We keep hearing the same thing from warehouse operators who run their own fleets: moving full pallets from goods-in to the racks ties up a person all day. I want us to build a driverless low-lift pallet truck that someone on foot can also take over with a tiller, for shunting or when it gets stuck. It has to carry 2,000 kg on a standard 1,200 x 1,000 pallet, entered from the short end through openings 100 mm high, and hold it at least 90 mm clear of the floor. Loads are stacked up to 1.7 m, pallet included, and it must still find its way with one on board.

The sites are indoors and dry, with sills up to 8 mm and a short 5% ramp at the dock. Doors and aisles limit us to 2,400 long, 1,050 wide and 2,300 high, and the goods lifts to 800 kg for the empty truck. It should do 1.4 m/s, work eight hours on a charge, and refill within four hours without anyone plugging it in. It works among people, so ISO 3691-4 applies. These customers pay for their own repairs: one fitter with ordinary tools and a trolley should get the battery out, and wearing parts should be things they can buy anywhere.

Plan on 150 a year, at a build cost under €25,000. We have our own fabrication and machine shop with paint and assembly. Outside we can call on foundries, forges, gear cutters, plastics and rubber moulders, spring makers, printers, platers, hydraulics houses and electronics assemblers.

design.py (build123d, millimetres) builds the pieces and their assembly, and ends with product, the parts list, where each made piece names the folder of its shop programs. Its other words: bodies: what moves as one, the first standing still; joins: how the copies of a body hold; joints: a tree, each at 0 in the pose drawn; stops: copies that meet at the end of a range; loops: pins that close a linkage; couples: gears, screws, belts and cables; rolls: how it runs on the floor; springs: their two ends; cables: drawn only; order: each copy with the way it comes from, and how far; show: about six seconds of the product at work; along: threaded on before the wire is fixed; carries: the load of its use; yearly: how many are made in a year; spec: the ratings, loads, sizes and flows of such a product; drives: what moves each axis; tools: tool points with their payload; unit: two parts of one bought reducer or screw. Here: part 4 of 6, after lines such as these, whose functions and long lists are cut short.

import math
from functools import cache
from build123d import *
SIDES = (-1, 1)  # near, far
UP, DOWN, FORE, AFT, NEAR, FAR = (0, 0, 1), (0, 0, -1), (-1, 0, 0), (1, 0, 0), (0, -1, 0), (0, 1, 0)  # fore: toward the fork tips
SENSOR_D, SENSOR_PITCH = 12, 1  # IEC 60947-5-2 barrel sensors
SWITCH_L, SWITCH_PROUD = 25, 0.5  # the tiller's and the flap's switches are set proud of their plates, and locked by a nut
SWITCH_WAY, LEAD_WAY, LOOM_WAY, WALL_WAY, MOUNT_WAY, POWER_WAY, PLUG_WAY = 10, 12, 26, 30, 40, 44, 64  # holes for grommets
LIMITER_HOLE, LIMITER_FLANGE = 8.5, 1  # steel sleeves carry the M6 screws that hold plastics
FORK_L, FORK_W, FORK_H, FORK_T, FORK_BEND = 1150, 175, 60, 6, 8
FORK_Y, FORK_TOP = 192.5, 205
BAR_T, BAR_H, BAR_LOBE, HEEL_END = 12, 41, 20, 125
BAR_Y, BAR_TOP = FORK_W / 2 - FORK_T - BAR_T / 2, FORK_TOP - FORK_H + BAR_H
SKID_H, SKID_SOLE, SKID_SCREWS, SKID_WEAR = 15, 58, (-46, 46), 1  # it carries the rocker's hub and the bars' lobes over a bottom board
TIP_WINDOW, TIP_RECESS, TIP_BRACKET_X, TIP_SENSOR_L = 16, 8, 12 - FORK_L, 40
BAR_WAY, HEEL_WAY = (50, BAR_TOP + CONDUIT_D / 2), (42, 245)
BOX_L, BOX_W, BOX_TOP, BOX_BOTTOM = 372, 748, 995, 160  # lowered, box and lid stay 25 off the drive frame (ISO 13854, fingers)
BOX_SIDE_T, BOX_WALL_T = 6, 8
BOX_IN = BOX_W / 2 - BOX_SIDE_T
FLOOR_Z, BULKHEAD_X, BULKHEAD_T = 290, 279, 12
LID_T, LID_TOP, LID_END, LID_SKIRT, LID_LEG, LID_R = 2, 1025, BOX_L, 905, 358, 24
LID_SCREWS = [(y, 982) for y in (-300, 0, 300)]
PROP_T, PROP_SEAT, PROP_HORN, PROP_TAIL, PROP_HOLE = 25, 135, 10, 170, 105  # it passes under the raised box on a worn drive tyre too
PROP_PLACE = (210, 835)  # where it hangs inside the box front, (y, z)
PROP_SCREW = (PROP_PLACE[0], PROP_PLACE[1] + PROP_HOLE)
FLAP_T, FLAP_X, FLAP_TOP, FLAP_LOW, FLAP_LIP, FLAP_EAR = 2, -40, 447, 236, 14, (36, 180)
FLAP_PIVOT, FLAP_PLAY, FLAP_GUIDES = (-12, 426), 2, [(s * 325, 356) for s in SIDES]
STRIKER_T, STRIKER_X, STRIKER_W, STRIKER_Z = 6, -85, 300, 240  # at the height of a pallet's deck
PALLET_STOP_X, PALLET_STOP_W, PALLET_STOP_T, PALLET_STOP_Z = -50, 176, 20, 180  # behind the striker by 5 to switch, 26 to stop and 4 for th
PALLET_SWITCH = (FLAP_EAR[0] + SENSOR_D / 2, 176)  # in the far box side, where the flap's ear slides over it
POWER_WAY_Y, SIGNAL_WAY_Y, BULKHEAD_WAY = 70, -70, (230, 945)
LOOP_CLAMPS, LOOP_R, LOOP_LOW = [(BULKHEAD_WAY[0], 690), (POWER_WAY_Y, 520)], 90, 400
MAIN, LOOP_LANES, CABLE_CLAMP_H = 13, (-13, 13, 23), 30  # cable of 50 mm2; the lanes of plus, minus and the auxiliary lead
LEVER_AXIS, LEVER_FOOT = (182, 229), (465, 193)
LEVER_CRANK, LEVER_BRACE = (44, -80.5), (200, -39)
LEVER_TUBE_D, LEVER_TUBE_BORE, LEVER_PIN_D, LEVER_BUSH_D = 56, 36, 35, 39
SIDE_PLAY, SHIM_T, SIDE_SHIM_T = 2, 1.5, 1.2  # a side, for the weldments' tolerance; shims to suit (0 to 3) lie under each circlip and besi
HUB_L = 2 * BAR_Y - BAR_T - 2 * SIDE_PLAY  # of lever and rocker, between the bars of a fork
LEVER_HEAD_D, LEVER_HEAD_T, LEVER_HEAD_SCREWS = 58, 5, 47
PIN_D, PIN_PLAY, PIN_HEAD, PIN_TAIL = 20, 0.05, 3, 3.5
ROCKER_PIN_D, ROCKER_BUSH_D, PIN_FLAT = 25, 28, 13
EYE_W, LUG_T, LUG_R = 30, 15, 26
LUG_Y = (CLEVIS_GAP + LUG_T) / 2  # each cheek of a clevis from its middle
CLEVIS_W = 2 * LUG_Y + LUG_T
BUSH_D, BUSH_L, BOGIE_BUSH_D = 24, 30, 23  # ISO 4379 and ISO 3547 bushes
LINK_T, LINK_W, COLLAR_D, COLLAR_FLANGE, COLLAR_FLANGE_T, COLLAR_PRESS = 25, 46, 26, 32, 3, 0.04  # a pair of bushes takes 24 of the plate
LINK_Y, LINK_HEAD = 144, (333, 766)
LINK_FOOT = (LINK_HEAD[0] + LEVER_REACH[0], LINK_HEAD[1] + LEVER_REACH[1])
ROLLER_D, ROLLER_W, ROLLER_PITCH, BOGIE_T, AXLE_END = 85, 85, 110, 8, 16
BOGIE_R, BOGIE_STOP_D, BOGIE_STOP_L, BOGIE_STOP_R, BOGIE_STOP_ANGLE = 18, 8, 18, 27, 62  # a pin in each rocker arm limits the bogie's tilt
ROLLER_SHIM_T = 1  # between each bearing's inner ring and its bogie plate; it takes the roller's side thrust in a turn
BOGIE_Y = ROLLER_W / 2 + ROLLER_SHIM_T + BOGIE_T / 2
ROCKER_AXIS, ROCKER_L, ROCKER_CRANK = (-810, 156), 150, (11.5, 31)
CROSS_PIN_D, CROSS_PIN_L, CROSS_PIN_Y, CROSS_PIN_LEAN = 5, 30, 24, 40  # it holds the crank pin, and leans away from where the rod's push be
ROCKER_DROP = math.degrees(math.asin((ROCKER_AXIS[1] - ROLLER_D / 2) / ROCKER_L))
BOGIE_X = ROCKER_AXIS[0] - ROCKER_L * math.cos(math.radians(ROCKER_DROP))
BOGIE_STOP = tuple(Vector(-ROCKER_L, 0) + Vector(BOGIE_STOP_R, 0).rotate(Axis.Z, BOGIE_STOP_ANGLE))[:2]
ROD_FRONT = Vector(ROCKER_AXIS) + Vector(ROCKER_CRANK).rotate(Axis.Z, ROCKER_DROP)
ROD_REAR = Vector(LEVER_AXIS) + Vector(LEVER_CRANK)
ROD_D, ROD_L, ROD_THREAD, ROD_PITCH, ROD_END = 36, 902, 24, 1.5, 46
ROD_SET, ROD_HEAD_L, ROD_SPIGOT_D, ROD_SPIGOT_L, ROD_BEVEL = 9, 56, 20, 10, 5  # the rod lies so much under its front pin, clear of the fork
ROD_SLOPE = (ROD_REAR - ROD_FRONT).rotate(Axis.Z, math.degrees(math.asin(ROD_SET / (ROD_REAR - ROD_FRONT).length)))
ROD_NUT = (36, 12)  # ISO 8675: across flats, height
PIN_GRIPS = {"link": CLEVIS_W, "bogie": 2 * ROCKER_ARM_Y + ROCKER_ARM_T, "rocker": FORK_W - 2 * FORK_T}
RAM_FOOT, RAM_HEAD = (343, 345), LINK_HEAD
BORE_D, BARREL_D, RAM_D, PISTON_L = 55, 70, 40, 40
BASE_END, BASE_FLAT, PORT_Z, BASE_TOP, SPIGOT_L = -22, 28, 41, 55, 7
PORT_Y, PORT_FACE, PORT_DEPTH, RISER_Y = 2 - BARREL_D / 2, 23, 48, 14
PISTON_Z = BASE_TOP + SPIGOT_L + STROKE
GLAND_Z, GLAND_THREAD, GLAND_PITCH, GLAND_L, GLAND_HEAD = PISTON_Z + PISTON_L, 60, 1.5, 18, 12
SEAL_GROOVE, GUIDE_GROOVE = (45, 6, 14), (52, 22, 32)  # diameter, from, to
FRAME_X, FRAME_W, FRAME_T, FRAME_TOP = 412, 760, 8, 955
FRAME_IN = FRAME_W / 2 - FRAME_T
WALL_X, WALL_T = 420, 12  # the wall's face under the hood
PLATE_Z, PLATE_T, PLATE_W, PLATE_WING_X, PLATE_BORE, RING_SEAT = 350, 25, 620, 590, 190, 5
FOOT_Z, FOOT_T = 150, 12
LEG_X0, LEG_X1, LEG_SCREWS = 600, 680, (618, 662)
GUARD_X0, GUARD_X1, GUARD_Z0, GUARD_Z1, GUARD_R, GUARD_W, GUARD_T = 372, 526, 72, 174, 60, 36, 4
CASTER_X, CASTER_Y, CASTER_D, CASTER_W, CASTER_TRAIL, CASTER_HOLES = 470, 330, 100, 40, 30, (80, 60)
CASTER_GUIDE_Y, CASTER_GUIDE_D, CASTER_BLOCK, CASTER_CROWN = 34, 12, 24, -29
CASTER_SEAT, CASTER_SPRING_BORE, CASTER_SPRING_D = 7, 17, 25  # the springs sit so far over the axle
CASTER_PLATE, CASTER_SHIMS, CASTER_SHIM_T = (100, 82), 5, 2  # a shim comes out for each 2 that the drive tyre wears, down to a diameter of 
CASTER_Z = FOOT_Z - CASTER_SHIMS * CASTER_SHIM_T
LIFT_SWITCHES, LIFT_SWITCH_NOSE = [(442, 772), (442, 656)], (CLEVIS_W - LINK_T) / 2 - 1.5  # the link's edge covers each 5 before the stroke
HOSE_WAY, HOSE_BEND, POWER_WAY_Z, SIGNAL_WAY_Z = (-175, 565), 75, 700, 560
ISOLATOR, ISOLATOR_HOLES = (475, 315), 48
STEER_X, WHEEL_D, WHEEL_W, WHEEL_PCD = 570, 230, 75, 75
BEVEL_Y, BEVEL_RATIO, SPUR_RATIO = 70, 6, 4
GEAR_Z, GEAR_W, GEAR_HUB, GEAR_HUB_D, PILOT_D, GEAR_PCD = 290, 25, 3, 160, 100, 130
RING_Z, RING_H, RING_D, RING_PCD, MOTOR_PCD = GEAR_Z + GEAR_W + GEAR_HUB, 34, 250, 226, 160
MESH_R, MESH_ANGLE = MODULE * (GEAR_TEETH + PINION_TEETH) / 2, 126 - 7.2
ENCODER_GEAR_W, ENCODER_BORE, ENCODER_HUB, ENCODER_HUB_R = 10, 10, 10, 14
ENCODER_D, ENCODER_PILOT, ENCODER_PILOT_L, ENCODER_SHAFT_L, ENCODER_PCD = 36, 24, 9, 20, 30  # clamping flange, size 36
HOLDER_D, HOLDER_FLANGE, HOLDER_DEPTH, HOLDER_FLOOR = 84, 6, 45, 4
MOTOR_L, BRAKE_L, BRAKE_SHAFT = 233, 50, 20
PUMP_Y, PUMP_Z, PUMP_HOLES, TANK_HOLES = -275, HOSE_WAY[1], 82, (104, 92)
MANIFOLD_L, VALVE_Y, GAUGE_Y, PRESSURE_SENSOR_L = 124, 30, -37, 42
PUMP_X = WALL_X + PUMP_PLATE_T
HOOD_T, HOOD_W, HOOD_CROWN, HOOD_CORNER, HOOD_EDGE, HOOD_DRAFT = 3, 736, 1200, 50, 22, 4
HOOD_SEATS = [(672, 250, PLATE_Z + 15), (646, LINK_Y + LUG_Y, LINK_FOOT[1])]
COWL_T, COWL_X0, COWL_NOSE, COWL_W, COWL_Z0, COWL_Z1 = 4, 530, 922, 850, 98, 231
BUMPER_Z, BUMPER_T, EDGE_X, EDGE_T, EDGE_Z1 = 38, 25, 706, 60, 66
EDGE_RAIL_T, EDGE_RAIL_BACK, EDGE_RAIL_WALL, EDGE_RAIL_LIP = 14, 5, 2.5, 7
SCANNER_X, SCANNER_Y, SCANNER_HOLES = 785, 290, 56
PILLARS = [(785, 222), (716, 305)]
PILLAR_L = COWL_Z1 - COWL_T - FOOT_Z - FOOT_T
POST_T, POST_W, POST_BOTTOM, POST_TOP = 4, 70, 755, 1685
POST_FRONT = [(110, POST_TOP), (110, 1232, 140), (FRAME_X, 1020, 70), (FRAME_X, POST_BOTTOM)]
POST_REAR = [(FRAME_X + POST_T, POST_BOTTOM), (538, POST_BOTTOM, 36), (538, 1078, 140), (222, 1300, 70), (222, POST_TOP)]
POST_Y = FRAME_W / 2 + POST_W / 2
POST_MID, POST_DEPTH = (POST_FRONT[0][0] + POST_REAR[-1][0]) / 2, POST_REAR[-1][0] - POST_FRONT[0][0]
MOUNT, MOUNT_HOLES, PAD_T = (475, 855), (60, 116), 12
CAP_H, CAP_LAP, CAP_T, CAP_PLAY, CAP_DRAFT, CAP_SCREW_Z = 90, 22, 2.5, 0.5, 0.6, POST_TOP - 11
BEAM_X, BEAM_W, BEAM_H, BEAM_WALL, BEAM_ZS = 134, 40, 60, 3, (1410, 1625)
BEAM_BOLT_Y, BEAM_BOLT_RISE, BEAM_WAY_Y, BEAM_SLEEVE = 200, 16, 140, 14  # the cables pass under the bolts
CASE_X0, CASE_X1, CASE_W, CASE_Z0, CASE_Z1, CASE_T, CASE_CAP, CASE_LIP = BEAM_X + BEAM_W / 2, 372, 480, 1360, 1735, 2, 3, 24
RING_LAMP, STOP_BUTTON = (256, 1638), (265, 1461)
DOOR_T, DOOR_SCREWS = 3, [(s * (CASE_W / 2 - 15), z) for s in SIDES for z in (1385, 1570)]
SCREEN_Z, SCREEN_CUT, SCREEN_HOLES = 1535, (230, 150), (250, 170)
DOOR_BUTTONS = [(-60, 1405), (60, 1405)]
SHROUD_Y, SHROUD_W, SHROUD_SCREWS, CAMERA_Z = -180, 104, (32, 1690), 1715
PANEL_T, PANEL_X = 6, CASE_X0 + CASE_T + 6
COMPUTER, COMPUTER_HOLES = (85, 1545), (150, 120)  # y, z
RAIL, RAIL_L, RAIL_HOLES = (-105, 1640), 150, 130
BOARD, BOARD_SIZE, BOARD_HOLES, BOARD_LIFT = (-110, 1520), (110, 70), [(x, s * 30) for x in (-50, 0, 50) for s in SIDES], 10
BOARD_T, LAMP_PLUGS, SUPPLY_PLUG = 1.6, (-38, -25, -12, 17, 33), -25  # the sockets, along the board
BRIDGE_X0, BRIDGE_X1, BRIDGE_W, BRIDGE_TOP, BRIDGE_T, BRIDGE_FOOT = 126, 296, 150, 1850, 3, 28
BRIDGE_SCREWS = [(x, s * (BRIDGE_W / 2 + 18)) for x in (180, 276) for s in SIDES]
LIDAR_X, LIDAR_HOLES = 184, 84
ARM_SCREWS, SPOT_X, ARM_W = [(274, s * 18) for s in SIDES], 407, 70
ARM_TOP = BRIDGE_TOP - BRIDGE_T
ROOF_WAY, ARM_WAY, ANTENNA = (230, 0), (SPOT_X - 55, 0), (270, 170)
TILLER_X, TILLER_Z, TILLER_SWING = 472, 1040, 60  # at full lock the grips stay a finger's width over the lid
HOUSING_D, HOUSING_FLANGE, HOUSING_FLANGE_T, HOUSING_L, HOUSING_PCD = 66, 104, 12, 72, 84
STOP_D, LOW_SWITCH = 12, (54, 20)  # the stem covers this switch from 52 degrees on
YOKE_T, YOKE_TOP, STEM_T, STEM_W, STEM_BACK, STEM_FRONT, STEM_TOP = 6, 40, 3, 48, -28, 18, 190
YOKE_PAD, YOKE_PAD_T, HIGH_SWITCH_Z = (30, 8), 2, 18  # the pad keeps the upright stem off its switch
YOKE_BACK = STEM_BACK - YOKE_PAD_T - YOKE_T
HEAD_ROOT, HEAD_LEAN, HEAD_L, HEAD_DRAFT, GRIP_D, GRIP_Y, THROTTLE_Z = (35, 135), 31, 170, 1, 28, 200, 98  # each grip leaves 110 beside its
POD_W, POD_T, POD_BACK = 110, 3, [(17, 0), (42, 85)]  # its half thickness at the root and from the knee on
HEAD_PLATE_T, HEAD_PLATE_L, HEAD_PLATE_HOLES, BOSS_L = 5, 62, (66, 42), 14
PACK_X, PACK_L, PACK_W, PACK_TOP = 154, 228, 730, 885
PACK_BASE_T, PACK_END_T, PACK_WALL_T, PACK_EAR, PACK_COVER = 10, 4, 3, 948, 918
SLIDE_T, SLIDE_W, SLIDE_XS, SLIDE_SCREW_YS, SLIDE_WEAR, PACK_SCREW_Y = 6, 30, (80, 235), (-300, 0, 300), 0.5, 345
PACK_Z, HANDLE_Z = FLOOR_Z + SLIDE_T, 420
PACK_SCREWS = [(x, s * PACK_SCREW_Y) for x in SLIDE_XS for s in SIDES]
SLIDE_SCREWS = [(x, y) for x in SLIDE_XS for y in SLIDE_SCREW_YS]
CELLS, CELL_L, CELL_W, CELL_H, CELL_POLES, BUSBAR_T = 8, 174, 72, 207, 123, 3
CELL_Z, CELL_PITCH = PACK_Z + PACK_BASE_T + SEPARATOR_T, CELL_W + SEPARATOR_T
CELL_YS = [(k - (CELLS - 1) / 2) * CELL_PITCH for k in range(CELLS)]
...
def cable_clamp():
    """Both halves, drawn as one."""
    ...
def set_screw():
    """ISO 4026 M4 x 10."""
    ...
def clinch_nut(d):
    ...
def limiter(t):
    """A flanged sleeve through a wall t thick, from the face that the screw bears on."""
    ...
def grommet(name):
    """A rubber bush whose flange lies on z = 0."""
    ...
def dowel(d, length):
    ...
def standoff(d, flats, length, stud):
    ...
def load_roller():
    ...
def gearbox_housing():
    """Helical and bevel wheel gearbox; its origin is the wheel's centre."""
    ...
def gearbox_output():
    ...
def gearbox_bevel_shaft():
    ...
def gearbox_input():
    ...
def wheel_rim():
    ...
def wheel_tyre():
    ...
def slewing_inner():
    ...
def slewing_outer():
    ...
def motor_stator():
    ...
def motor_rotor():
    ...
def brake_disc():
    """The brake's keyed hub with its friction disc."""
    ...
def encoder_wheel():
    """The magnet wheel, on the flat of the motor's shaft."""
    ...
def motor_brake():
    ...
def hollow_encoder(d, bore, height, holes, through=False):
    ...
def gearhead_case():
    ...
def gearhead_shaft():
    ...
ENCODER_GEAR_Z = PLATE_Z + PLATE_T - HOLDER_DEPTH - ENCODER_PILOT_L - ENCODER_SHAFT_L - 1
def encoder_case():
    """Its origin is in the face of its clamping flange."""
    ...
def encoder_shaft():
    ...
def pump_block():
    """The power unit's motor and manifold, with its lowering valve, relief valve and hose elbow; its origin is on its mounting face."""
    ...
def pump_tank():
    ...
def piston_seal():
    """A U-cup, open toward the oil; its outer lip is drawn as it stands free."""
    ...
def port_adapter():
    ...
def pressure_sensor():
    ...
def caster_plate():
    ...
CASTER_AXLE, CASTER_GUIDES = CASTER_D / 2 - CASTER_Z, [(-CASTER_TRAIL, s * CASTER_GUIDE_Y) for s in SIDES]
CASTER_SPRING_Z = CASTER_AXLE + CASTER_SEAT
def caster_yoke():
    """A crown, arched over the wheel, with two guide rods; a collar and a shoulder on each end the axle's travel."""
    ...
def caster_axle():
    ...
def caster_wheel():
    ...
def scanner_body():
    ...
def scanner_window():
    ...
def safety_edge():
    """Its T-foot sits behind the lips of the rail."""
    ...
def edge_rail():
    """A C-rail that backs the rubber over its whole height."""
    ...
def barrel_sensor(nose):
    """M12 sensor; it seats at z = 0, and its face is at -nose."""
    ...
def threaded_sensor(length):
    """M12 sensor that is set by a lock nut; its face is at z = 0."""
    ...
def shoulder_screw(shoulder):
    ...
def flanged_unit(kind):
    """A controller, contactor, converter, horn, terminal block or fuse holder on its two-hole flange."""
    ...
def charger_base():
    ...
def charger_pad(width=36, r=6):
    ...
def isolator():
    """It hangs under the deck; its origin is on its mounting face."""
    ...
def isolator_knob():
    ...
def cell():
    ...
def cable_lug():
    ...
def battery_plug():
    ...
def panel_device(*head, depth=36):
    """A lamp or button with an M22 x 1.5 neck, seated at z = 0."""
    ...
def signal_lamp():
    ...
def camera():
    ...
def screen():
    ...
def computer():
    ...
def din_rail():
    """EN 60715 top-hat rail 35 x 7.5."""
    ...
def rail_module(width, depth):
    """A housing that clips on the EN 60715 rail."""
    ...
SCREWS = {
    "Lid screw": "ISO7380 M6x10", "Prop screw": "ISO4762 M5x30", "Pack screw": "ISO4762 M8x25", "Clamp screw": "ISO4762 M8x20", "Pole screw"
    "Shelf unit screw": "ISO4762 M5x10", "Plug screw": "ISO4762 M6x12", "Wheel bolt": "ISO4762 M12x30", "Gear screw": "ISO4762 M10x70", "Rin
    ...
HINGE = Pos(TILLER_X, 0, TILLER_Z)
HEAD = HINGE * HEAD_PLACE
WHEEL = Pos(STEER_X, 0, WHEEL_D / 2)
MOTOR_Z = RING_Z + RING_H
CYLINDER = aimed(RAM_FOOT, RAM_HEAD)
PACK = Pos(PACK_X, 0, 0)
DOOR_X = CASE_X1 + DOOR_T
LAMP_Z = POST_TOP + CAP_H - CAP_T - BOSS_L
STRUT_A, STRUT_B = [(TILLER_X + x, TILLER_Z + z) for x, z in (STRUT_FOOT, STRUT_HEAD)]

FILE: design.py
ROCKERS = [Pos(*side(ROCKER_AXIS, s * FORK_Y)) * Rot(0, -ROCKER_DROP, 0) for s in SIDES]
CROSS_PINS = [place * CROSS_PIN * Pos(0, 0, -CROSS_PIN_L / 2) for place in ROCKERS]
BOGIE_STOPS = [place * at(*side(BOGIE_STOP, s * (PIN_GRIPS["bogie"] / 2 - BOGIE_STOP_L)), (0, s, 0)) for place in ROCKERS for s in SIDES]
EYES = [aimed(point, point - ROD_SLOPE * k, s * FORK_Y) for s in SIDES for point, k in zip((ROD_FRONT, ROD_REAR), SIDES)]
ROD_HEADS, REAR_EYES = EYES[::2], EYES[1::2]
BOGIE_PLATES = [Pos(BOGIE_X, s * FORK_Y + k * BOGIE_Y, ROLLER_D / 2) for s in SIDES for k in SIDES]
RODS = [place * Pos(ROD_SET, 0, ROD_HEAD_L - ROD_SPIGOT_L) for place in ROD_HEADS]
PIVOT_BUSHES = [*[place * at(0, -BUSH_L / 2, 0, FAR) for place in EYES], *[at(*side(point, -BUSH_L / 2), FAR) for point in (RAM_FOOT, RAM_HEAD)]]
LINKS = [aimed(LINK_HEAD, LINK_FOOT, s * LINK_Y) for s in SIDES]
NIPPLES = [*[link * place for link in LINKS for place in LINK_NIPPLES], *[Pos(0, s * FORK_Y, 0) * RIB_NIPPLE for s in SIDES]]
BLANKING_PLUGS = [at(*side(LINK_HEAD, s * BOX_W / 2), (0, s, 0)) for s in SIDES]
ROLLERS = [(BOGIE_X + k * ROLLER_PITCH / 2, s * FORK_Y, ROLLER_D / 2) for s in SIDES for k in SIDES]
ROLLER_BEARINGS = [at(x, y + k * (ROLLER_W / 2 - 7) - 7, z, FAR) for x, y, z in ROLLERS for k in SIDES]
ROLLER_SHIMS = [at(x, y + k * ROLLER_W / 2, z, (0, k, 0)) for x, y, z in ROLLERS for k in SIDES]
SWIVEL_BEARINGS = [Pos(TILLER_X, 0, z) for z in (HOUSING_TOP - HOUSING_L, HOUSING_TOP - SWIVEL_BEARING_W)]
COLLARS = [(point, s * y) for point, y in ((LINK_HEAD, LINK_Y), (LINK_FOOT, LINK_Y), (LEVER_FOOT, FORK_Y)) for s in SIDES]
POLES = [(PACK_X + (-1) ** k * s * CELL_POLES / 2, y) for k, y in enumerate(CELL_YS) for s in SIDES]  # in the order of the current
POLE_Z, CLAMP_Z = CELL_Z + CELL_H, PACK_Z + PACK_BASE_T
CLAMP_WASHERS = [at(PACK_X + x, s * y, CLAMP_Z + CLAMP_T) for s in SIDES for x, y in CLAMP_SCREWS]
TIE_NUTS = [at(PACK_X + x, s * (STACK_Y + CLAMP_T), CLAMP_Z + z, (0, s, 0)) for s in SIDES for x, z in TIE_RODS]
# Each link pin: its point, the middle of its clevis, and the side of its head
LINK_PINS = [*[(ROD_REAR, s * FORK_Y, -s) for s in SIDES], *[(LEVER_FOOT, s * FORK_Y, s) for s in SIDES],
             *[(LINK_HEAD, s * LINK_Y, s) for s in SIDES], *[(LINK_FOOT, s * LINK_Y, -s) for s in SIDES], (RAM_FOOT, 0, -1), (RAM_HEAD, 0, -1), ((TILLER_X, TILLER_Z), 0, -1)]
PINS = {"link": LINK_PINS, "bogie": [((BOGIE_X, ROLLER_D / 2), s * FORK_Y, s) for s in SIDES], "rocker": [(ROCKER_AXIS, s * FORK_Y, -1) for s in SIDES]}
PIN_PLACES = {kind: [at(*side(point, y + s * PIN_GRIPS[kind] / 2), (0, s, 0)) for point, y, s in pins] for kind, pins in PINS.items()}
PIN_ENDS = [place * Pos(0, 0, -PIN_GRIPS[kind] - SHIM_T) for kind, places in PIN_PLACES.items() for place in places]  # where their shims end
# What shims locate sideways: its point, its middle and its width. The lever's far side, the links' heads, the rods and the cylinder float
LOCATED = [(LEVER_FOOT, -FORK_Y, EYE_W), *[(LINK_FOOT, s * LINK_Y, EYE_W) for s in SIDES], ((TILLER_X, TILLER_Z), 0, STEM_W),
           *[(ROCKER_AXIS, s * FORK_Y, HUB_L) for s in SIDES], (LEVER_AXIS, -FORK_Y, HUB_L)]
SIDE_SHIMS = [at(*side(point, y + k * (width / 2 + SIDE_PLAY)), (0, -k, 0)) for point, y, width in LOCATED for k in SIDES]
LEVER_PINS = [at(*side(LEVER_AXIS, s * BOX_W / 2), (0, s, 0)) for s in SIDES]
RING_LAMPS, STOP_BUTTONS = [[at(*side(p, s * CASE_W / 2), (0, s, 0)) for s in SIDES] for p in (RING_LAMP, STOP_BUTTON)]
BUTTONS = [at(DOOR_X, *p, AFT) for p in DOOR_BUTTONS]
THROTTLES = [HEAD * at(0, s * POD_W / 2, THROTTLE_Z, (0, s, 0)) for s in SIDES]

# Each switch that a nut locks: the nut's seat, and the plate's thickness. The tiller upright, the tiller pulled down, the pallet
SWITCH_SEATS = [(HINGE * at(YOKE_BACK, 0, HIGH_SWITCH_Z, FORE), YOKE_T), (HINGE * at(*side(LOW_SWITCH, CLEVIS_W / 2), FAR), YOKE_T), (at(*side(PALLET_SWITCH, BOX_IN), NEAR), BOX_SIDE_T)]
SWITCHES = [seat * at(0, 0, -t - SWITCH_PROUD, DOWN) for seat, t in SWITCH_SEATS]
SENSOR_NUTS = [*[at(TIP_BRACKET_X + FORK_T, s * FORK_Y, FORK_TOP + TIP_SENSOR_Z, AFT) for s in SIDES], *[seat for seat, _ in SWITCH_SEATS]]
FLAP_SEATS, FLAP_SHOULDER = [at(0, *p, FORE) for p in FLAP_GUIDES], FLAP_PLAY + FLAP_T + 1
CABLE_CLAMPS = [at(BULKHEAD_X + BULKHEAD_T, *LOOP_CLAMPS[0], AFT), at(WALL_X - WALL_T, *LOOP_CLAMPS[1], FORE)]
BELLY = HEAD * Pos(0, 0, HEAD_L)
HAND_BUTTONS = [HEAD * place for place in BUTTON_SEATS]
STRUT_PINS = [(at(*side(point, -grip / 2), NEAR), grip) for point, grip in ((STRUT_A, CLEVIS_W), (STRUT_B, STEM_W))]
STRUT_PIN_ENDS = [place * Pos(0, 0, -grip - SHIM_T) for place, grip in STRUT_PINS]
ANGLE_SENSOR = at(TILLER_X, 0, HOUSING_TOP - HOUSING_L, DOWN)
PANEL_NUTS = [place * Pos(0, 0, -t - 6) for places, t in ((RING_LAMPS + STOP_BUTTONS, CASE_T), (BUTTONS, DOOR_T), ([Pos(*ANTENNA, CASE_Z1)], CASE_CAP), (THROTTLES + [BELLY], POD_T + 0.25)) for place in places]
CASTER_SPRINGS = [(CASTER_X + x, s * CASTER_Y + y, CASTER_Z + CASTER_SPRING_Z) for s in SIDES for x, y in CASTER_GUIDES]
SHROUD = Pos(DOOR_X, SHROUD_Y, CAMERA_Z)
ENCODER_GEAR = Pos(*MESHES[0], ENCODER_GEAR_Z) * Rot(0, 0, -MESH_ANGLE + 9)
SET_SCREWS = [ENCODER_GEAR * at(ENCODER_HUB_R + 0.5, 0, ENCODER_GEAR_W + ENCODER_HUB / 2, AFT), ANGLE_SENSOR * at(ROTOR_COLLAR_R + 0.5, 0, ROTOR_SCREW_Z, AFT)]
PINION = Pos(*MESHES[1], GEAR_Z - 1) * Rot(0, 0, MESH_ANGLE + 9)
SCREW_PLACES = {
    "Lid screw": [at(-LID_T, *p, FORE) for p in LID_SCREWS],
    "Prop screw": [at(BOX_WALL_T + PROP_T, *PROP_SCREW, AFT)],
    "Pack screw": [at(x, y, FLOOR_Z - BOX_WALL_T, DOWN) for x, y in PACK_SCREWS],
    "Clamp screw": [place * Pos(0, 0, 1.6) for place in CLAMP_WASHERS],
    "Skid screw": [at(ROCKER_AXIS[0] + x, s * (FORK_Y + BAR_Y), FORK_TOP - FORK_H - SKID_H + SKID_WEAR, DOWN) for s in SIDES for x in SKID_SCREWS],
    "Slide screw": [at(x, y, PACK_Z - SLIDE_WEAR) for x, y in SLIDE_SCREWS],
    "Lever pin screw": [place * Pos(x, y, LEVER_HEAD_T) for place in LEVER_PINS for x, y in ring(LEVER_HEAD_SCREWS, 2)],
    "Encoder flange screw": [ENCODER_PLACE * at(x, y, -HOLDER_DEPTH - HOLDER_FLOOR, DOWN) for x, y in ring(ENCODER_PCD, 3)],
    "Isolator screw": [at(x, y, FRAME_TOP) for x, y in ISOLATOR_SCREWS],
    "Pole screw": [at(x, y, POLE_Z + BUSBAR_T + 1.5) for x, y in POLES],
    "Cell rail screw": [at(PACK_X + s * PACK_L / 2, k * SHELF_SCREW_Y, CELL_RAIL_SCREW_Z, (s, 0, 0)) for s in SIDES for k in SIDES],
    "Pack case screw": [at(PACK_X + s * (PACK_L / 2 + t), k * y, z, (s, 0, 0)) for t, y, z in ((0, SHELF_SCREW_Y, SHELF_SCREW_Z), (2, COVER_SCREW_Y, PACK_COVER_SCREW_Z)) for s in SIDES for k in SIDES],
    "Shelf unit screw": [at(PACK_X + x, y, SHELF_Z + UNIT_FLANGE) for x, y in SHELF_HOLES],
    "Plug screw": [at(PACK_X + x, y, PACK_COVER - 2, DOWN) for x, y in PLUG_HOLES],
    "Wheel bolt": [WHEEL * at(0, 0, 0, FAR) * at(x, y, 6, DOWN) for x, y in ring(WHEEL_PCD, 5, 90)],
    "Gear screw": [at(STEER_X + x, y, MOTOR_Z - 11) for x, y in ring(GEAR_PCD, 6)],
    "Ring screw": [at(x, y, PLATE_Z + PLATE_T) for x, y in RING_SCREWS],
    "Motor screw": [at(STEER_X + x, y, MOTOR_Z + 12) for x, y in ring(MOTOR_PCD, 4, 45)],
    "Brake screw": [at(STEER_X + x, y, MOTOR_Z + MOTOR_L + BRAKE_L) for x, y in ring(112, 3, 60)],
    "Encoder screw": [*[at(STEER_X + x, y, MOTOR_Z + MOTOR_L + BRAKE_L + 4) for x, y in ring(68, 2, 90)], *[at(TILLER_X + x, y, HOUSING_TOP - HOUSING_L - 4, DOWN) for x, y in ANGLE_SENSOR_SCREWS]],
    "Gearhead screw": [at(x, y, PLATE_Z + PLATE_T + 8) for x, y in GEARHEAD_SCREWS],
    "Pinion screw": [PINION * at(0, 0, -1.6, DOWN)],
    "Steering encoder screw": [at(x, y, PLATE_Z + PLATE_T + HOLDER_FLANGE) for x, y in HOLDER_SCREWS],
    "Pump screw": [at(WALL_X, *p, FORE) for p in PUMP_SCREWS],
    "Pump plate screw": [at(PUMP_X, *p, AFT) for p in PUMP_PLATE_SCREWS],
    "Tank screw": [at(x, y, PUMP_Z - 34, DOWN) for x, y in grid(TANK_HOLES, (PUMP_X + 62, PUMP_Y))],
    "Heat plate screw": [at(WALL_X + HEAT_PLATE_T, *p, AFT) for p in HEAT_PLATE_SCREWS],
    "Controller screw": [at(WALL_X + HEAT_PLATE_T + UNIT_FLANGE, *p, AFT) for p in CONTROLLER_SCREWS],
    "Wall unit screw": [at(WALL_X + UNIT_FLANGE, *p, AFT) for p in WALL_UNIT_SCREWS],
    "Charger screw": [at(*side(p, FRAME_W / 2 + 18), FAR) for p in CHARGER_SCREWS],
    "Caster screw": [at(x, s * y, FOOT_Z + FOOT_T) for s in SIDES for x, y in grid(CASTER_HOLES, (CASTER_X, CASTER_Y))],
    "Scanner screw": [at(x, s * y, FOOT_Z + FOOT_T) for s in SIDES for x, y in SCANNER_SCREWS],
    "Bumper screw": [at(x, s * FORK_Y, BUMPER_Z, DOWN) for s in SIDES for x in LEG_SCREWS],
    "Edge rail screw": [Pos(0, 0, BUMPER_Z) * seat * Pos(0, 0, EDGE_RAIL_BACK) for seat in EDGE_SEATS],
    "Cable clamp screw": [place * Pos(0, 0, CABLE_CLAMP_H) for place in CABLE_CLAMPS],
    "Cowl screw": [at(x, s * y, COWL_Z1 + LIMITER_FLANGE) for s in SIDES for x, y in PILLARS],
    "Hood screw": [at(x + HOOD_T + LIMITER_FLANGE, s * y, z, AFT) for x, y, z in HOOD_SEATS for s in SIDES],
    "Mast screw": [at(*side(p, s * FRAME_IN), (0, -s, 0)) for s in SIDES for p in grid(MOUNT_HOLES, MOUNT)],
    "Cap screw": [at(POST_MID + k * cap_size(CAP_SCREW_Z - POST_TOP)[0] / 2, s * POST_Y, CAP_SCREW_Z, (k, 0, 0)) for k in SIDES for s in SIDES],
    "Lamp screw": [at(POST_MID, s * POST_Y, LAMP_Z - 4, DOWN) for s in SIDES],
    "Case bolt": [at(BEAM_X - BEAM_W / 2, *p, FORE) for p in BEAM_BOLTS],
    "Panel screw": [at(PANEL_X + 1, *p, AFT) for p in RAIL_SCREWS],
    "Computer screw": [at(PANEL_X + 3, *p, AFT) for p in grid(COMPUTER_HOLES, COMPUTER)],
    "Board screw": [at(PANEL_X + BOARD_LIFT + BOARD_T, *p, AFT) for p in BOARD_PILLARS],
    "Door screw": [at(DOOR_X, *p, AFT) for p in DOOR_SCREWS],
    "Screen screw": [at(CASE_X1, *p, FORE) for p in grid(SCREEN_HOLES, (0, SCREEN_Z))],
    "Shroud screw": [at(CASE_X1, *p, FORE) for p in SHROUD_HOLES],
    "Camera screw": [SHROUD * CAMERA_PLACE * at(0, s * 22.5, -6, DOWN) for s in SIDES],
    "Bridge screw": [*[at(x, y, CASE_Z1 + BRIDGE_T) for x, y in BRIDGE_SCREWS], *[at(x, y, BRIDGE_TOP) for x, y in ARM_SCREWS]],
    "Lidar screw": [at(x, y, BRIDGE_TOP - BRIDGE_T, DOWN) for x, y in grid((LIDAR_HOLES, LIDAR_HOLES), (LIDAR_X, 0))],
    "Housing screw": [at(TILLER_X + x, y, HOUSING_TOP) for x, y in HOUSING_SCREWS],
    "Head screw": [HEAD * HEAD_SEAT * at(*p, -POD_T - LIMITER_FLANGE, DOWN) for p in grid(HEAD_PLATE_HOLES)],
    "Cover screw": [HEAD * at(x + POD_T, y, z, AFT) for x, y, z in HEAD_BOSSES],
}
# Clinch nuts, behind the sheets that their screws pass
PACK_NUTS = [place * at(0, 0, -grip, DOWN) for places, grip in ((SCREW_PLACES["Pack case screw"][:4], 2 * PACK_WALL_T), (SCREW_PLACES["Pack case screw"][4:], 2 + PACK_WALL_T),
                                                                (SCREW_PLACES["Shelf unit screw"], UNIT_FLANGE + PACK_WALL_T)) for place in places]
ROOF_NUTS = [place * at(0, 0, -BRIDGE_T - CASE_CAP, DOWN) for place in SCREW_PLACES["Bridge screw"]]
LIMITERS = SCREW_PLACES["Hood screw"] + SCREW_PLACES["Head screw"]
BEAM_SLEEVES = SCREW_PLACES["Case bolt"]
TIP_SENSORS = [at(TIP_RECESS - FORK_L, s * FORK_Y, FORK_TOP + TIP_SENSOR_Z, FORE) for s in SIDES]
# Each size of grommet: its hole, its length, and for each copy the piece that it sits in and its place
GROMMETS = {
    "Switch grommet": (SWITCH_WAY, 6, [("Yoke back-1", HINGE * at(YOKE_BACK, 0, SWITCH_WAY_Z, FORE))]),
    "Lead grommet": (LEAD_WAY, 8, [("Head plate-1", HEAD * HEAD_SEAT * at(0, 0, -POD_T, DOWN)), ("Outer fork bar-2", at(*side(HEEL_WAY, FORK_Y + BAR_Y + BAR_T / 2), FAR)),
                                   ("Lamp arm-1", at(*ARM_WAY, ARM_TOP)), ("Control box door-1", at(CASE_X1, SHROUD_Y, CAMERA_Z, FORE)),
                                   *[(f"Inner fork bar-{n}", at(*side(BAR_WAY, s * (FORK_Y - BAR_Y - BAR_T / 2)), (0, -s, 0))) for n, s in enumerate(SIDES, 1)],
                                   ("Inner fork bar-2", at(*side(HEEL_WAY, FORK_Y - BAR_Y - BAR_T / 2), NEAR))]),
    "Loom grommet": (LOOM_WAY, 12, [*[(f"Foot plate-{n}", at(SCANNER_WAY[0], s * SCANNER_WAY[1], FOOT_Z + FOOT_T)) for n, s in enumerate(SIDES, 1)],
                                    *[("Drive plate-1", at(*p, PLATE_Z + PLATE_T)) for p in PLATE_WAYS], ("Control box roof-1", at(*ROOF_WAY, CASE_Z1))]),
    "Wall grommet": (WALL_WAY, 12, [*[("Frame wall-1", at(WALL_X, *p, AFT)) for p in (HOSE_WAY, (SIGNAL_WAY_Y, SIGNAL_WAY_Z))], *[("Control panel-1", at(PANEL_X, *p, AFT)) for p in BEAM_WAYS]]),
    "Post grommet": (MOUNT_WAY, 24, [(f"{name} side plate-1", at(*side(MOUNT, s * FRAME_IN), (0, -s, 0))) for name, s in zip(("Near", "Far"), SIDES)]),
    "Power grommet": (POWER_WAY, 12, [("Frame wall-1", at(WALL_X, POWER_WAY_Y, POWER_WAY_Z, AFT)), ("Bulkhead-1", at(BULKHEAD_X + BULKHEAD_T, *BULKHEAD_WAY, AFT))]),
    "Pack grommet": (PLUG_WAY, 4, [("Pack cover-1", at(PACK_X, PLUG_WAY_Y, PACK_COVER))]),
}


def placed(piece, places):
    return [place * piece for place in places]


def screws(name):
    return placed(screw(SCREWS[name]), SCREW_PLACES[name])


def grommets(name):
    return placed(grommet(name), [place for _, place in GROMMETS[name][2]])


def pair(piece, y, x=0, z=0):
    """A copy on the near side and one on the far side."""
    return [Pos(x, s * y, z) * piece for s in SIDES]


def clevises(piece, point, ys):
    return [Pos(*side(point, y + k * LUG_Y)) * piece for y in ys for k in SIDES]


if __name__ == "__main__":
    assembly = Compound(children=[
        Pos(WALL_X - WALL_T, 0, 0) * make_frame_wall(),  # Frame wall-1
        Pos(0, -FRAME_IN - FRAME_T / 2, 0) * make_frame_side(),  # Near side plate-1
        Pos(0, FRAME_IN + FRAME_T / 2, 0) * make_frame_side(far=True),  # Far side plate-1
        Pos(0, 0, PLATE_Z) * make_drive_plate(),  # Drive plate-1
        *placed(make_plate_wing(), [Pos(0, s * (PLATE_W / 2 + FRAME_IN) / 2, PLATE_Z) for s in SIDES]),  # Plate wing
        Pos(0, 0, FRAME_TOP) * make_deck(),  # Deck-1
        *pair(make_frame_rib(), FORK_Y),  # Frame rib
        *placed(make_foot_plate(), [Pos(0, 0, FOOT_Z + FOOT_T / 2) * Rot(turn, 0, 0) for turn in (180, 0)]),  # Foot plate
        *clevises(make_link_bracket(), (0, 0), (-LINK_Y, LINK_Y)),  # Link bracket
        *clevises(make_cylinder_lug(), RAM_FOOT, [0]),  # Cylinder lug
        *pair(make_guard_rim(), FRAME_W / 2 + GUARD_W / 2),  # Caster guard rim
        *pair(make_guard_face(), FRAME_W / 2 + GUARD_W + GUARD_T / 2),  # Caster guard face
        *placed(collar_bush(), [at(*side(point, y + k * LINK_T / 2), (0, k, 0)) for point, y in COLLARS for k in SIDES]),  # Collar bush
        *pair(make_fork_channel(), FORK_Y, z=FORK_TOP),  # Fork channel
        *pair(make_fork_nose(), FORK_Y, z=FORK_TOP),  # Fork nose
        *pair(make_fork_bar(outer=True), FORK_Y + BAR_Y),  # Outer fork bar
        *pair(make_fork_bar(outer=False), FORK_Y - BAR_Y),  # Inner fork bar
        *pair(make_sensor_bracket(), FORK_Y, TIP_BRACKET_X, FORK_TOP),  # Sensor bracket
        *pair(make_lead_conduit(), FORK_Y - BAR_Y, z=BAR_WAY[1]),  # Lead conduit
        *pair(make_exit_skid(), FORK_Y + BAR_Y),  # Exit skid
        *screws("Skid screw"),  # Skid screw
        Pos(0, 0, 0) * make_box_front(),  # Box front-1
        Pos(0, 0, PALLET_STOP_Z) * make_pallet_stop(),  # Pallet stop-1
        *pair(make_box_side(), BOX_IN + BOX_SIDE_T / 2),  # Box side
        Pos(0, 0, FLOOR_Z) * make_box_floor(),  # Box floor-1
        *placed(make_slide_strip(), [Pos(x, 0, FLOOR_Z) for x in SLIDE_XS]),  # Slide strip
        *screws("Slide screw"),  # Slide screw
        *placed(blanking_plug(), BLANKING_PLUGS),  # Blanking plug
        Pos(BULKHEAD_X, 0, 0) * make_bulkhead(),  # Bulkhead-1
        *pair(make_bulkhead_rib(), FORK_Y + BAR_Y + BAR_T),  # Bulkhead rib
        *placed(make_box_lug(), [Pos(*side(point, y + k * LUG_Y)) for point, y in ((LINK_HEAD, -LINK_Y), (LINK_HEAD, LINK_Y), (RAM_HEAD, 0)) for k in SIDES]),  # Box lug
        Pos(0, 0, 0) * make_lid(),  # Lid-1
        *pair(make_lid_cheek(), BOX_W / 2 - LID_T),  # Lid cheek
        *screws("Lid screw"),  # Lid screw
        Pos(BOX_WALL_T, *PROP_PLACE) * make_box_prop(),  # Box prop-1
        *screws("Prop screw"),  # Prop screw
        Pos(0, 0, 0) * make_pallet_flap(),  # Pallet flap-1
        Pos(0, 0, STRIKER_Z) * make_flap_striker(),  # Flap striker-1
        *placed(make_flap_spring(), FLAP_SEATS),  # Flap spring
        *placed(shoulder_screw(-FLAP_X), FLAP_SEATS),  # Flap guide screw
        *placed(shoulder_screw(FLAP_SHOULDER), [at(*side(FLAP_PIVOT, s * BOX_W / 2), (0, s, 0)) for s in SIDES]),  # Flap pivot screw
        SWITCHES[2] * threaded_sensor(SWITCH_L),  # Pallet switch-1
        *placed(threaded_sensor(TIP_SENSOR_L), TIP_SENSORS),  # Fork tip sensor
        *placed(nut(SENSOR_D, 17, 4), SENSOR_NUTS),  # Sensor lock nut
        *placed(make_lever_tube(), [at(*side(LEVER_AXIS, s * FORK_Y), FAR) for s in SIDES]),  # Lever tube
        *clevises(make_lever_plate(), LEVER_AXIS, (-FORK_Y, FORK_Y)),  # Lever plate
        at(*side(Vector(LEVER_AXIS) + Vector(LEVER_BRACE)), FAR) * make_lever_brace(),  # Lever brace-1
        *placed(bush(LEVER_PIN_D, LEVER_BUSH_D, BUSH_L), [at(*side(LEVER_AXIS, s * FORK_Y + k * HUB_L / 2), (0, -k, 0)) for s in SIDES for k in SIDES]),  # Lever bush
        *placed(make_lever_pin(), LEVER_PINS),  # Lever pin
        *screws("Lever pin screw"),  # Lever pin screw
        *placed(make_upper_link(), LINKS),  # Upper link
        *placed(grease_nipple(), NIPPLES),  # Grease nipple
        *placed(make_push_rod(), RODS),  # Push rod
        *placed(make_rod_head(), ROD_HEADS),  # Rod head
        *placed(make_rod_eye(), REAR_EYES),  # Rod eye
        *placed(nut(ROD_THREAD, *ROD_NUT), [place * Pos(0, 0, ROD_L) for place in RODS]),  # Rod lock nut
        *placed(bush(PIN_D, BUSH_D, BUSH_L), PIVOT_BUSHES),  # Pivot bush
        *placed(make_rocker(), ROCKERS),  # Rocker
        *placed(bush(ROCKER_PIN_D, ROCKER_BUSH_D, BUSH_L), [place * at(0, k * HUB_L / 2, 0, (0, -k, 0)) for place in ROCKERS for k in SIDES]),  # Rocker bush
        *placed(dowel(BOGIE_STOP_D, BOGIE_STOP_L), BOGIE_STOPS),  # Bogie stop
        *placed(make_bogie_plate(), BOGIE_PLATES),  # Bogie plate
        *placed(bush(PIN_D, BOGIE_BUSH_D, BOGIE_T), [place * at(0, -BOGIE_T / 2, 0, FAR) for place in BOGIE_PLATES]),  # Bogie bush
        *placed(make_roller_axle(), [at(*p, FAR) for p in ROLLERS]),  # Roller axle
        *placed(load_roller(), [at(*p, FAR) for p in ROLLERS]),  # Load roller
        *placed(bush(20, 28.6, 14), ROLLER_BEARINGS),  # Roller bearing inner ring
        *placed(bush(28.7, 47, 14), ROLLER_BEARINGS),  # Roller bearing outer ring
        *placed(shim(PIN_D, ROLLER_SHIM_T), ROLLER_SHIMS),  # Roller shim
        *placed(make_pin("link"), PIN_PLACES["link"]),  # Link pin
        *placed(make_pin("bogie"), PIN_PLACES["bogie"]),  # Bogie pin
        *placed(make_pin("rocker"), PIN_PLACES["rocker"]),  # Rocker pin
        *placed(make_crank_pin(), [place * CRANK * at(0, 0, 0, FAR) for place in ROCKERS]),  # Crank pin
        *placed(bush(CROSS_PIN_D - 2, CROSS_PIN_D, CROSS_PIN_L), CROSS_PINS),  # Cross pin
        *placed(shim(PIN_D), PIN_ENDS[:-2]),  # Pin shim
        *placed(shim(ROCKER_PIN_D), PIN_ENDS[-2:] + SIDE_SHIMS[8:12]),  # Rocker shim
        *placed(shim(PIN_D, SIDE_SHIM_T), SIDE_SHIMS[:8]),  # Side shim
        *placed(shim(LEVER_PIN_D), SIDE_SHIMS[12:]),  # Lever shim
        *placed(circlip(PIN_D), [place * Pos(0, 0, -1.55) for place in PIN_ENDS[:-2]]),  # Circlip
        *placed(circlip(ROCKER_PIN_D), [place * Pos(0, 0, -1.55) for place in PIN_ENDS[-2:]]),  # Rocker circlip
        CYLINDER * make_cylinder_base(),  # Cylinder base-1
        CYLINDER * make_cylinder_barrel(),  # Cylinder barrel-1

        CYLINDER * Pos(0, 0, GLAND_Z) * make_gland(),  # Cylinder gland-1
        CYLINDER * make_ram(),  # Ram-1
        CYLINDER * Pos(0, 0, PISTON_Z + SEAL_GROOVE[1] + 0.5) * piston_seal(),  # Piston seal-1
        CYLINDER * Pos(0, 0, PISTON_Z + GUIDE_GROOVE[1] + 0.15) * bush(GUIDE_GROOVE[0], BORE_D - 0.05, 9.7),  # Guide ring-1
        CYLINDER * Pos(0, 0, GLAND_Z + GLAND_L + GLAND_HEAD - 6) * bush(RAM_D, RAM_D + 8, 7),  # Wiper-1
        CYLINDER * at(0, PORT_Y, PORT_Z, NEAR) * port_adapter(),  # Port adapter-1
        Pos(WALL_X, 0, 0) * make_pump_plate(),  # Pump plate-1
        Pos(PUMP_X, PUMP_Y, PUMP_Z) * pump_block(),  # Pump and motor-1
        Pos(PUMP_X, PUMP_Y, PUMP_Z) * pump_tank(),  # Oil tank-1
        at(PUMP_X + MANIFOLD_L, PUMP_Y + GAUGE_Y, PUMP_Z, AFT) * pressure_sensor(),  # Pressure sensor-1
        *screws("Tank screw"),  # Tank screw
        *screws("Pump screw"),  # Pump screw
        *screws("Pump plate screw"),  # Pump plate screw
        *placed(barrel_sensor(LIFT_SWITCH_NOSE), [at(*side(p, -LINK_Y + CLEVIS_W / 2), FAR) for p in LIFT_SWITCHES]),  # Lift switch
        PACK * Pos(0, 0, PACK_Z) * make_pack_base(),  # Pack base-1
        *placed(make_pack_wall(), [PACK * Pos(s * (PACK_IN + PACK_WALL_T / 2), 0, 0) for s in SIDES]),  # Pack wall
        *pair(make_pack_end(), PACK_END_Y + PACK_END_T / 2, x=PACK_X),  # Pack end
        Pos(PACK_X, PACK_W / 2, HANDLE_Z) * bow_handle(),  # Pack handle-1
        PACK * make_pack_cover(),  # Pack cover-1
        PACK * make_pack_shelf(),  # Pack shelf-1
        *placed(make_cell_clamp(), [PACK * Pos(0, 0, CLAMP_Z) * Rot(0, 0, turn) for turn in (180, 0)]),  # Cell clamp
        *placed(tie_rod(), [at(PACK_X + x, TIE_ROD_L / 2, CLAMP_Z + z, FAR) for x, z in TIE_RODS]),  # Tie rod
        *placed(nut(8, 13, 6.8), TIE_NUTS),  # Tie nut
        *placed(bush(8.4, 16, 1.6), CLAMP_WASHERS),  # Clamp washer
        PACK * Pos(0, 0, CLAMP_Z) * make_cell_liner(),  # Cell liner-1
        *placed(make_cell_separator(), [Pos(PACK_X, (k - CELLS / 2) * CELL_PITCH, CLAMP_Z) for k in range(CELLS + 1)]),  # Cell separator
        *placed(cell(), [PACK * Pos(0, y, CELL_Z) * Rot(0, 0, 180 * k) for k, y in enumerate(CELL_YS)]),  # Cell
        *placed(make_busbar(), [Pos(x, y + CELL_PITCH / 2, POLE_Z) for x, y in POLES[1:-1:2]]),  # Busbar
        *placed(cable_lug(), [Pos(*POLES[k], POLE_Z) * Rot(0, 0, turn) for k, turn in ((0, -90), (-1, 90))]),  # Pole lug
        PACK * Pos(0, SHELF_UNITS["bms"][1], SHELF_Z) * Rot(0, 0, 90) * flanged_unit("bms"),  # Battery management unit-1
        PACK * Pos(0, SHELF_UNITS["fuse"][1], SHELF_Z) * Rot(0, 0, 90) * flanged_unit("fuse"),  # Fuse-1
        at(WALL_X, *WALL_UNITS["fuse"][1:], AFT) * flanged_unit("fuse"),  # Traction fuse-1
        at(WALL_X, *WALL_UNITS["pump fuse"][1:], AFT) * flanged_unit("fuse"),  # Pump fuse-1
        at(WALL_X, *WALL_UNITS["horn"][1:], AFT) * flanged_unit("horn"),  # Horn-1
        Pos(*ISOLATOR, FRAME_TOP - FRAME_T) * isolator(),  # Battery isolator-1
        Pos(*ISOLATOR, FRAME_TOP - FRAME_T) * isolator_knob(),  # Isolator knob-1
        *screws("Isolator screw"),  # Isolator screw
        *placed(flanged_unit("contactor"), [PACK * Pos(0, SHELF_UNITS["contactor"][1], SHELF_Z) * Rot(0, 0, 90), *[at(WALL_X, *WALL_UNITS[k][1:], AFT) for k in ("line", "pump", "charge")]]),  # Contactor
        at(WALL_X, *WALL_UNITS["steering fuse"][1:], AFT) * flanged_unit("fuse"),  # Steering fuse-1
        at(WALL_X, *WALL_UNITS["control fuse"][1:], AFT) * flanged_unit("fuse"),  # Control fuse-1
        PACK * Pos(0, PLUG_Y, PACK_COVER) * battery_plug(),  # Battery plug-1
        *screws("Pack screw"),  # Pack screw
        *screws("Clamp screw"),  # Clamp screw
        *placed(make_cell_rail(), [PACK * Pos(0, 0, CELL_SHOULDER) * Rot(0, 0, turn) for turn in (180, 0)]),  # Cell rail
        *screws("Cell rail screw"),  # Cell rail screw
        *placed(clinch_nut(5), PACK_NUTS),  # Pack nut
        *placed(bush(6.4, 14, 1.5), [Pos(x, y, POLE_Z + BUSBAR_T) for x, y in POLES]),  # Pole washer
        *screws("Pole screw"),  # Pole screw
        *screws("Pack case screw"),  # Pack case screw
        *screws("Shelf unit screw"),  # Shelf unit screw
        *screws("Plug screw"),  # Plug screw
        WHEEL * gearbox_housing(),  # Gearbox housing-1
        WHEEL * at(0, 0, 0, FAR) * gearbox_output(),  # Gearbox output-1
        WHEEL * Pos(0, BEVEL_Y, 0) * gearbox_bevel_shaft(),  # Gearbox bevel shaft-1
        WHEEL * gearbox_input(),  # Gearbox input-1
        WHEEL * at(0, 0, 0, FAR) * wheel_rim(),  # Drive wheel rim-1
        WHEEL * at(0, 0, 0, FAR) * wheel_tyre(),  # Drive tyre-1
        Pos(STEER_X, 0, GEAR_Z) * make_steering_gear(),  # Steering gear-1
        Pos(STEER_X, 0, RING_Z) * slewing_inner(),  # Slewing bearing inner ring-1
        Pos(STEER_X, 0, RING_Z) * slewing_outer(),  # Slewing bearing outer ring-1
        Pos(STEER_X, 0, MOTOR_Z) * motor_stator(),  # Traction motor stator-1
        Pos(STEER_X, 0, MOTOR_Z) * motor_rotor(),  # Traction motor rotor-1
        Pos(STEER_X, 0, MOTOR_Z + MOTOR_L) * motor_brake(),  # Traction brake-1
        Pos(STEER_X, 0, MOTOR_Z + MOTOR_L) * brake_disc(),  # Traction brake disc-1
        Pos(STEER_X, 0, MOTOR_Z + MOTOR_L + BRAKE_L) * hollow_encoder(56, 30.6, 32, 68),  # Traction encoder-1
        Pos(STEER_X, 0, MOTOR_Z + MOTOR_L + BRAKE_L) * encoder_wheel(),  # Traction encoder wheel-1
        GEARHEAD_PLACE * gearhead_case(),  # Steering motor-1
        PINION * gearhead_shaft(),  # Steering motor shaft-1
        PINION * make_steering_pinion(),  # Steering pinion-1
        PINION * Pos(0, 0, -1.6) * bush(6.4, 18, 1.6),  # Pinion washer-1
        ENCODER_PLACE * make_encoder_holder(),  # Encoder holder-1
        ENCODER_PLACE * Pos(0, 0, -HOLDER_DEPTH) * encoder_case(),  # Steering encoder-1
        *screws("Encoder flange screw"),  # Encoder flange screw
        ENCODER_GEAR * encoder_shaft(),  # Steering encoder shaft-1
        ENCODER_GEAR * make_encoder_gear(),  # Encoder gear-1
        *placed(set_screw(), SET_SCREWS),  # Encoder set screw
        *screws("Wheel bolt"),  # Wheel bolt
        *screws("Gear screw"),  # Gear screw
        *screws("Ring screw"),  # Ring screw
        *screws("Motor screw"),  # Motor screw
        *screws("Brake screw"),  # Brake screw
        *screws("Encoder screw"),  # Encoder screw
        *screws("Gearhead screw"),  # Gearhead screw
        *screws("Pinion screw"),  # Pinion screw
        *screws("Steering encoder screw"),  # Steering encoder screw
        Pos(WALL_X, 0, 0) * make_heat_plate(),  # Heat plate-1
        at(WALL_X + HEAT_PLATE_T, HEAT_PLATE_Y, TRACTION_Z, AFT) * flanged_unit("traction"),  # Traction controller-1
        at(WALL_X + HEAT_PLATE_T, HEAT_PLATE_Y, STEERING_Z, AFT) * flanged_unit("steering"),  # Steering controller-1
        at(WALL_X, *WALL_UNITS["converter"][1:], AFT) * flanged_unit("converter"),  # Converter-1
        at(WALL_X, *WALL_UNITS["io"][1:], AFT) * flanged_unit("io"),  # Safety input module-1
        at(WALL_X, *WALL_UNITS["wake"][1:], AFT) * flanged_unit("terminal"),  # Wake terminal block-1
        *placed(cable_clamp(), CABLE_CLAMPS),  # Cable clamp
        *screws("Cable clamp screw"),  # Cable clamp screw
        at(*side(CHARGER, FRAME_W / 2), FAR) * charger_base(),  # Charging block-1
        *placed(charger_pad(), [at(*side(CHARGER, FRAME_W / 2), FAR) * Pos(0, s * 28, 0) for s in SIDES]),  # Charging contact
        at(*side(CHARGER, FRAME_W / 2), FAR) * charger_pad(8, 3),  # Charging pilot-1
        *screws("Heat plate screw"),  # Heat plate screw
        *screws("Controller screw"),  # Controller screw
        *screws("Wall unit screw"),  # Wall unit screw
        *screws("Charger screw"),  # Charger screw
        *placed(make_caster_shim(), [Pos(CASTER_X, s * CASTER_Y, FOOT_Z - k * CASTER_SHIM_T) for k in range(1, CASTER_SHIMS + 1) for s in SIDES]),  # Caster shim
        *pair(caster_plate(), CASTER_Y, CASTER_X, CASTER_Z),  # Caster plate
        *pair(caster_yoke(), CASTER_Y, CASTER_X, CASTER_Z),  # Caster yoke
        *pair(caster_axle(), CASTER_Y, CASTER_X, CASTER_Z),  # Caster axle
        *placed(bush(CASTER_SPRING_BORE, CASTER_SPRING_D, CASTER_CROWN - CASTER_SPRING_Z), [Pos(*p) for p in CASTER_SPRINGS]),  # Caster spring
        *placed(caster_wheel(), [at(CASTER_X - CASTER_TRAIL, s * CASTER_Y, CASTER_D / 2, FAR) for s in SIDES]),  # Caster wheel
        *screws("Caster screw"),  # Caster screw
        *pair(scanner_body(), SCANNER_Y, SCANNER_X, FOOT_Z),  # Safety scanner
        *pair(scanner_window(), SCANNER_Y, SCANNER_X, FOOT_Z),  # Safety scanner window
        *screws("Scanner screw"),  # Scanner screw
        Pos(0, 0, BUMPER_Z) * make_bumper_bar(),  # Bumper bar-1
        Pos(0, 0, 0) * edge_rail(),  # Edge rail-1
        *screws("Edge rail screw"),  # Edge rail screw
        Pos(0, 0, 0) * safety_edge(),  # Safety edge-1
        *screws("Bumper screw"),  # Bumper screw
        *placed(standoff(6, 10, PILLAR_L, 10), [Pos(x, s * y, FOOT_Z + FOOT_T) for s in SIDES for x, y in PILLARS]),  # Cowl pillar
        Pos(0, 0, 0) * make_cowl(),  # Bumper cowl-1
        *placed(limiter(COWL_T), SCREW_PLACES["Cowl screw"]),  # Cowl sleeve
        *screws("Cowl screw"),  # Cowl screw
        HOOD_PLANE.location * make_hood(),  # Hood-1
        *placed(limiter(HOOD_T), LIMITERS),  # Screw sleeve
        *screws("Hood screw"),  # Hood screw
        *pair(make_post_plate(inner=True), FRAME_W / 2 + POST_T / 2),  # Inner post plate
        *pair(make_post_plate(inner=False), FRAME_W / 2 + POST_W - POST_T / 2),  # Outer post plate
        *pair(make_post_strip(POST_FRONT), POST_Y),  # Front post strip
        *pair(make_post_strip(POST_REAR), POST_Y),  # Rear post strip
        *pair(make_post_pad(), FRAME_W / 2 + POST_T + PAD_T / 2, *MOUNT),  # Post pad
        *placed(make_beam(), [Pos(BEAM_X, 0, z) for z in BEAM_ZS]),  # Mast beam
        *screws("Mast screw"),  # Mast screw
        *pair(make_lamp_cap(), POST_Y, POST_MID, POST_TOP),  # Lamp cap
        *pair(signal_lamp(), POST_Y, POST_MID, LAMP_Z),  # Signal lamp
        *screws("Lamp screw"),  # Lamp screw
        *screws("Cap screw"),  # Cap screw
        Pos(0, 0, 0) * make_case_shell(),  # Control box shell-1
        Pos(0, 0, CASE_Z1 - CASE_CAP) * make_case_cap(roof=True),  # Control box roof-1
        Pos(0, 0, CASE_Z0) * make_case_cap(roof=False),  # Control box floor-1
        Pos(PANEL_X, 0, 0) * make_case_panel(),  # Control panel-1
        *placed(bush(8.4, BEAM_SLEEVE, BEAM_W - BEAM_WALL), [place * Pos(0, 0, BEAM_WALL - BEAM_W) for place in BEAM_SLEEVES]),  # Beam sleeve
        *screws("Case bolt"),  # Case bolt
        *placed(nut(8, 13, 6.8), [at(PANEL_X, *p, AFT) for p in BEAM_BOLTS]),  # Case nut
        at(PANEL_X, *COMPUTER, AFT) * computer(),  # Navigation computer-1
        at(PANEL_X, *RAIL, AFT) * din_rail(),  # Rail-1
        at(PANEL_X, RAIL[0] - 20, RAIL[1], AFT) * rail_module(68, 115),  # Safety controller-1
        at(PANEL_X, RAIL[0] + 36, RAIL[1], AFT) * rail_module(30, 90),  # Network switch-1
        *placed(standoff(3, 5.5, BOARD_LIFT, 5), [at(PANEL_X, *p, AFT) for p in BOARD_PILLARS]),  # Board pillar
        at(PANEL_X + BOARD_LIFT, *BOARD, AFT) * make_board(),  # Output board-1
        *screws("Panel screw"),  # Panel screw
        *screws("Computer screw"),  # Computer screw
        *screws("Board screw"),  # Board screw
        *placed(panel_device((36, 0), (36, 14, 6), (16, 18), (14, 10), (0, 10)), RING_LAMPS),  # Ring lamp
        *placed(panel_device((15, 0), (15, 14), (20, 16), (20, 30, 8), (0, 32)), STOP_BUTTONS),  # Stop button
        BUTTONS[0] * panel_device((15, 0), (15, 9, 2), (0, 9)),  # Start button-1
        BUTTONS[1] * panel_device((15, 0), (15, 7, 2), (10, 7), (10, 14), (0, 14)),  # Key switch-1
        Pos(*ANTENNA, CASE_Z1) * panel_device((26, 0), (24, 24, 10), (0, 26), depth=22),  # Antenna-1
        *placed(nut(22, 27, 6), PANEL_NUTS),  # Panel nut
        Pos(CASE_X1, 0, 0) * make_door(),  # Control box door-1
        *placed(clinch_nut(5), [at(CASE_X1 - CASE_T, *p, FORE) for p in DOOR_SCREWS]),  # Door nut
        *screws("Door screw"),  # Door screw
        at(DOOR_X, 0, SCREEN_Z, AFT) * screen(),  # Screen-1
        *screws("Screen screw"),  # Screen screw
        SHROUD * make_camera_shroud(),  # Camera shroud-1
        SHROUD * CAMERA_PLACE * camera(),  # Camera-1
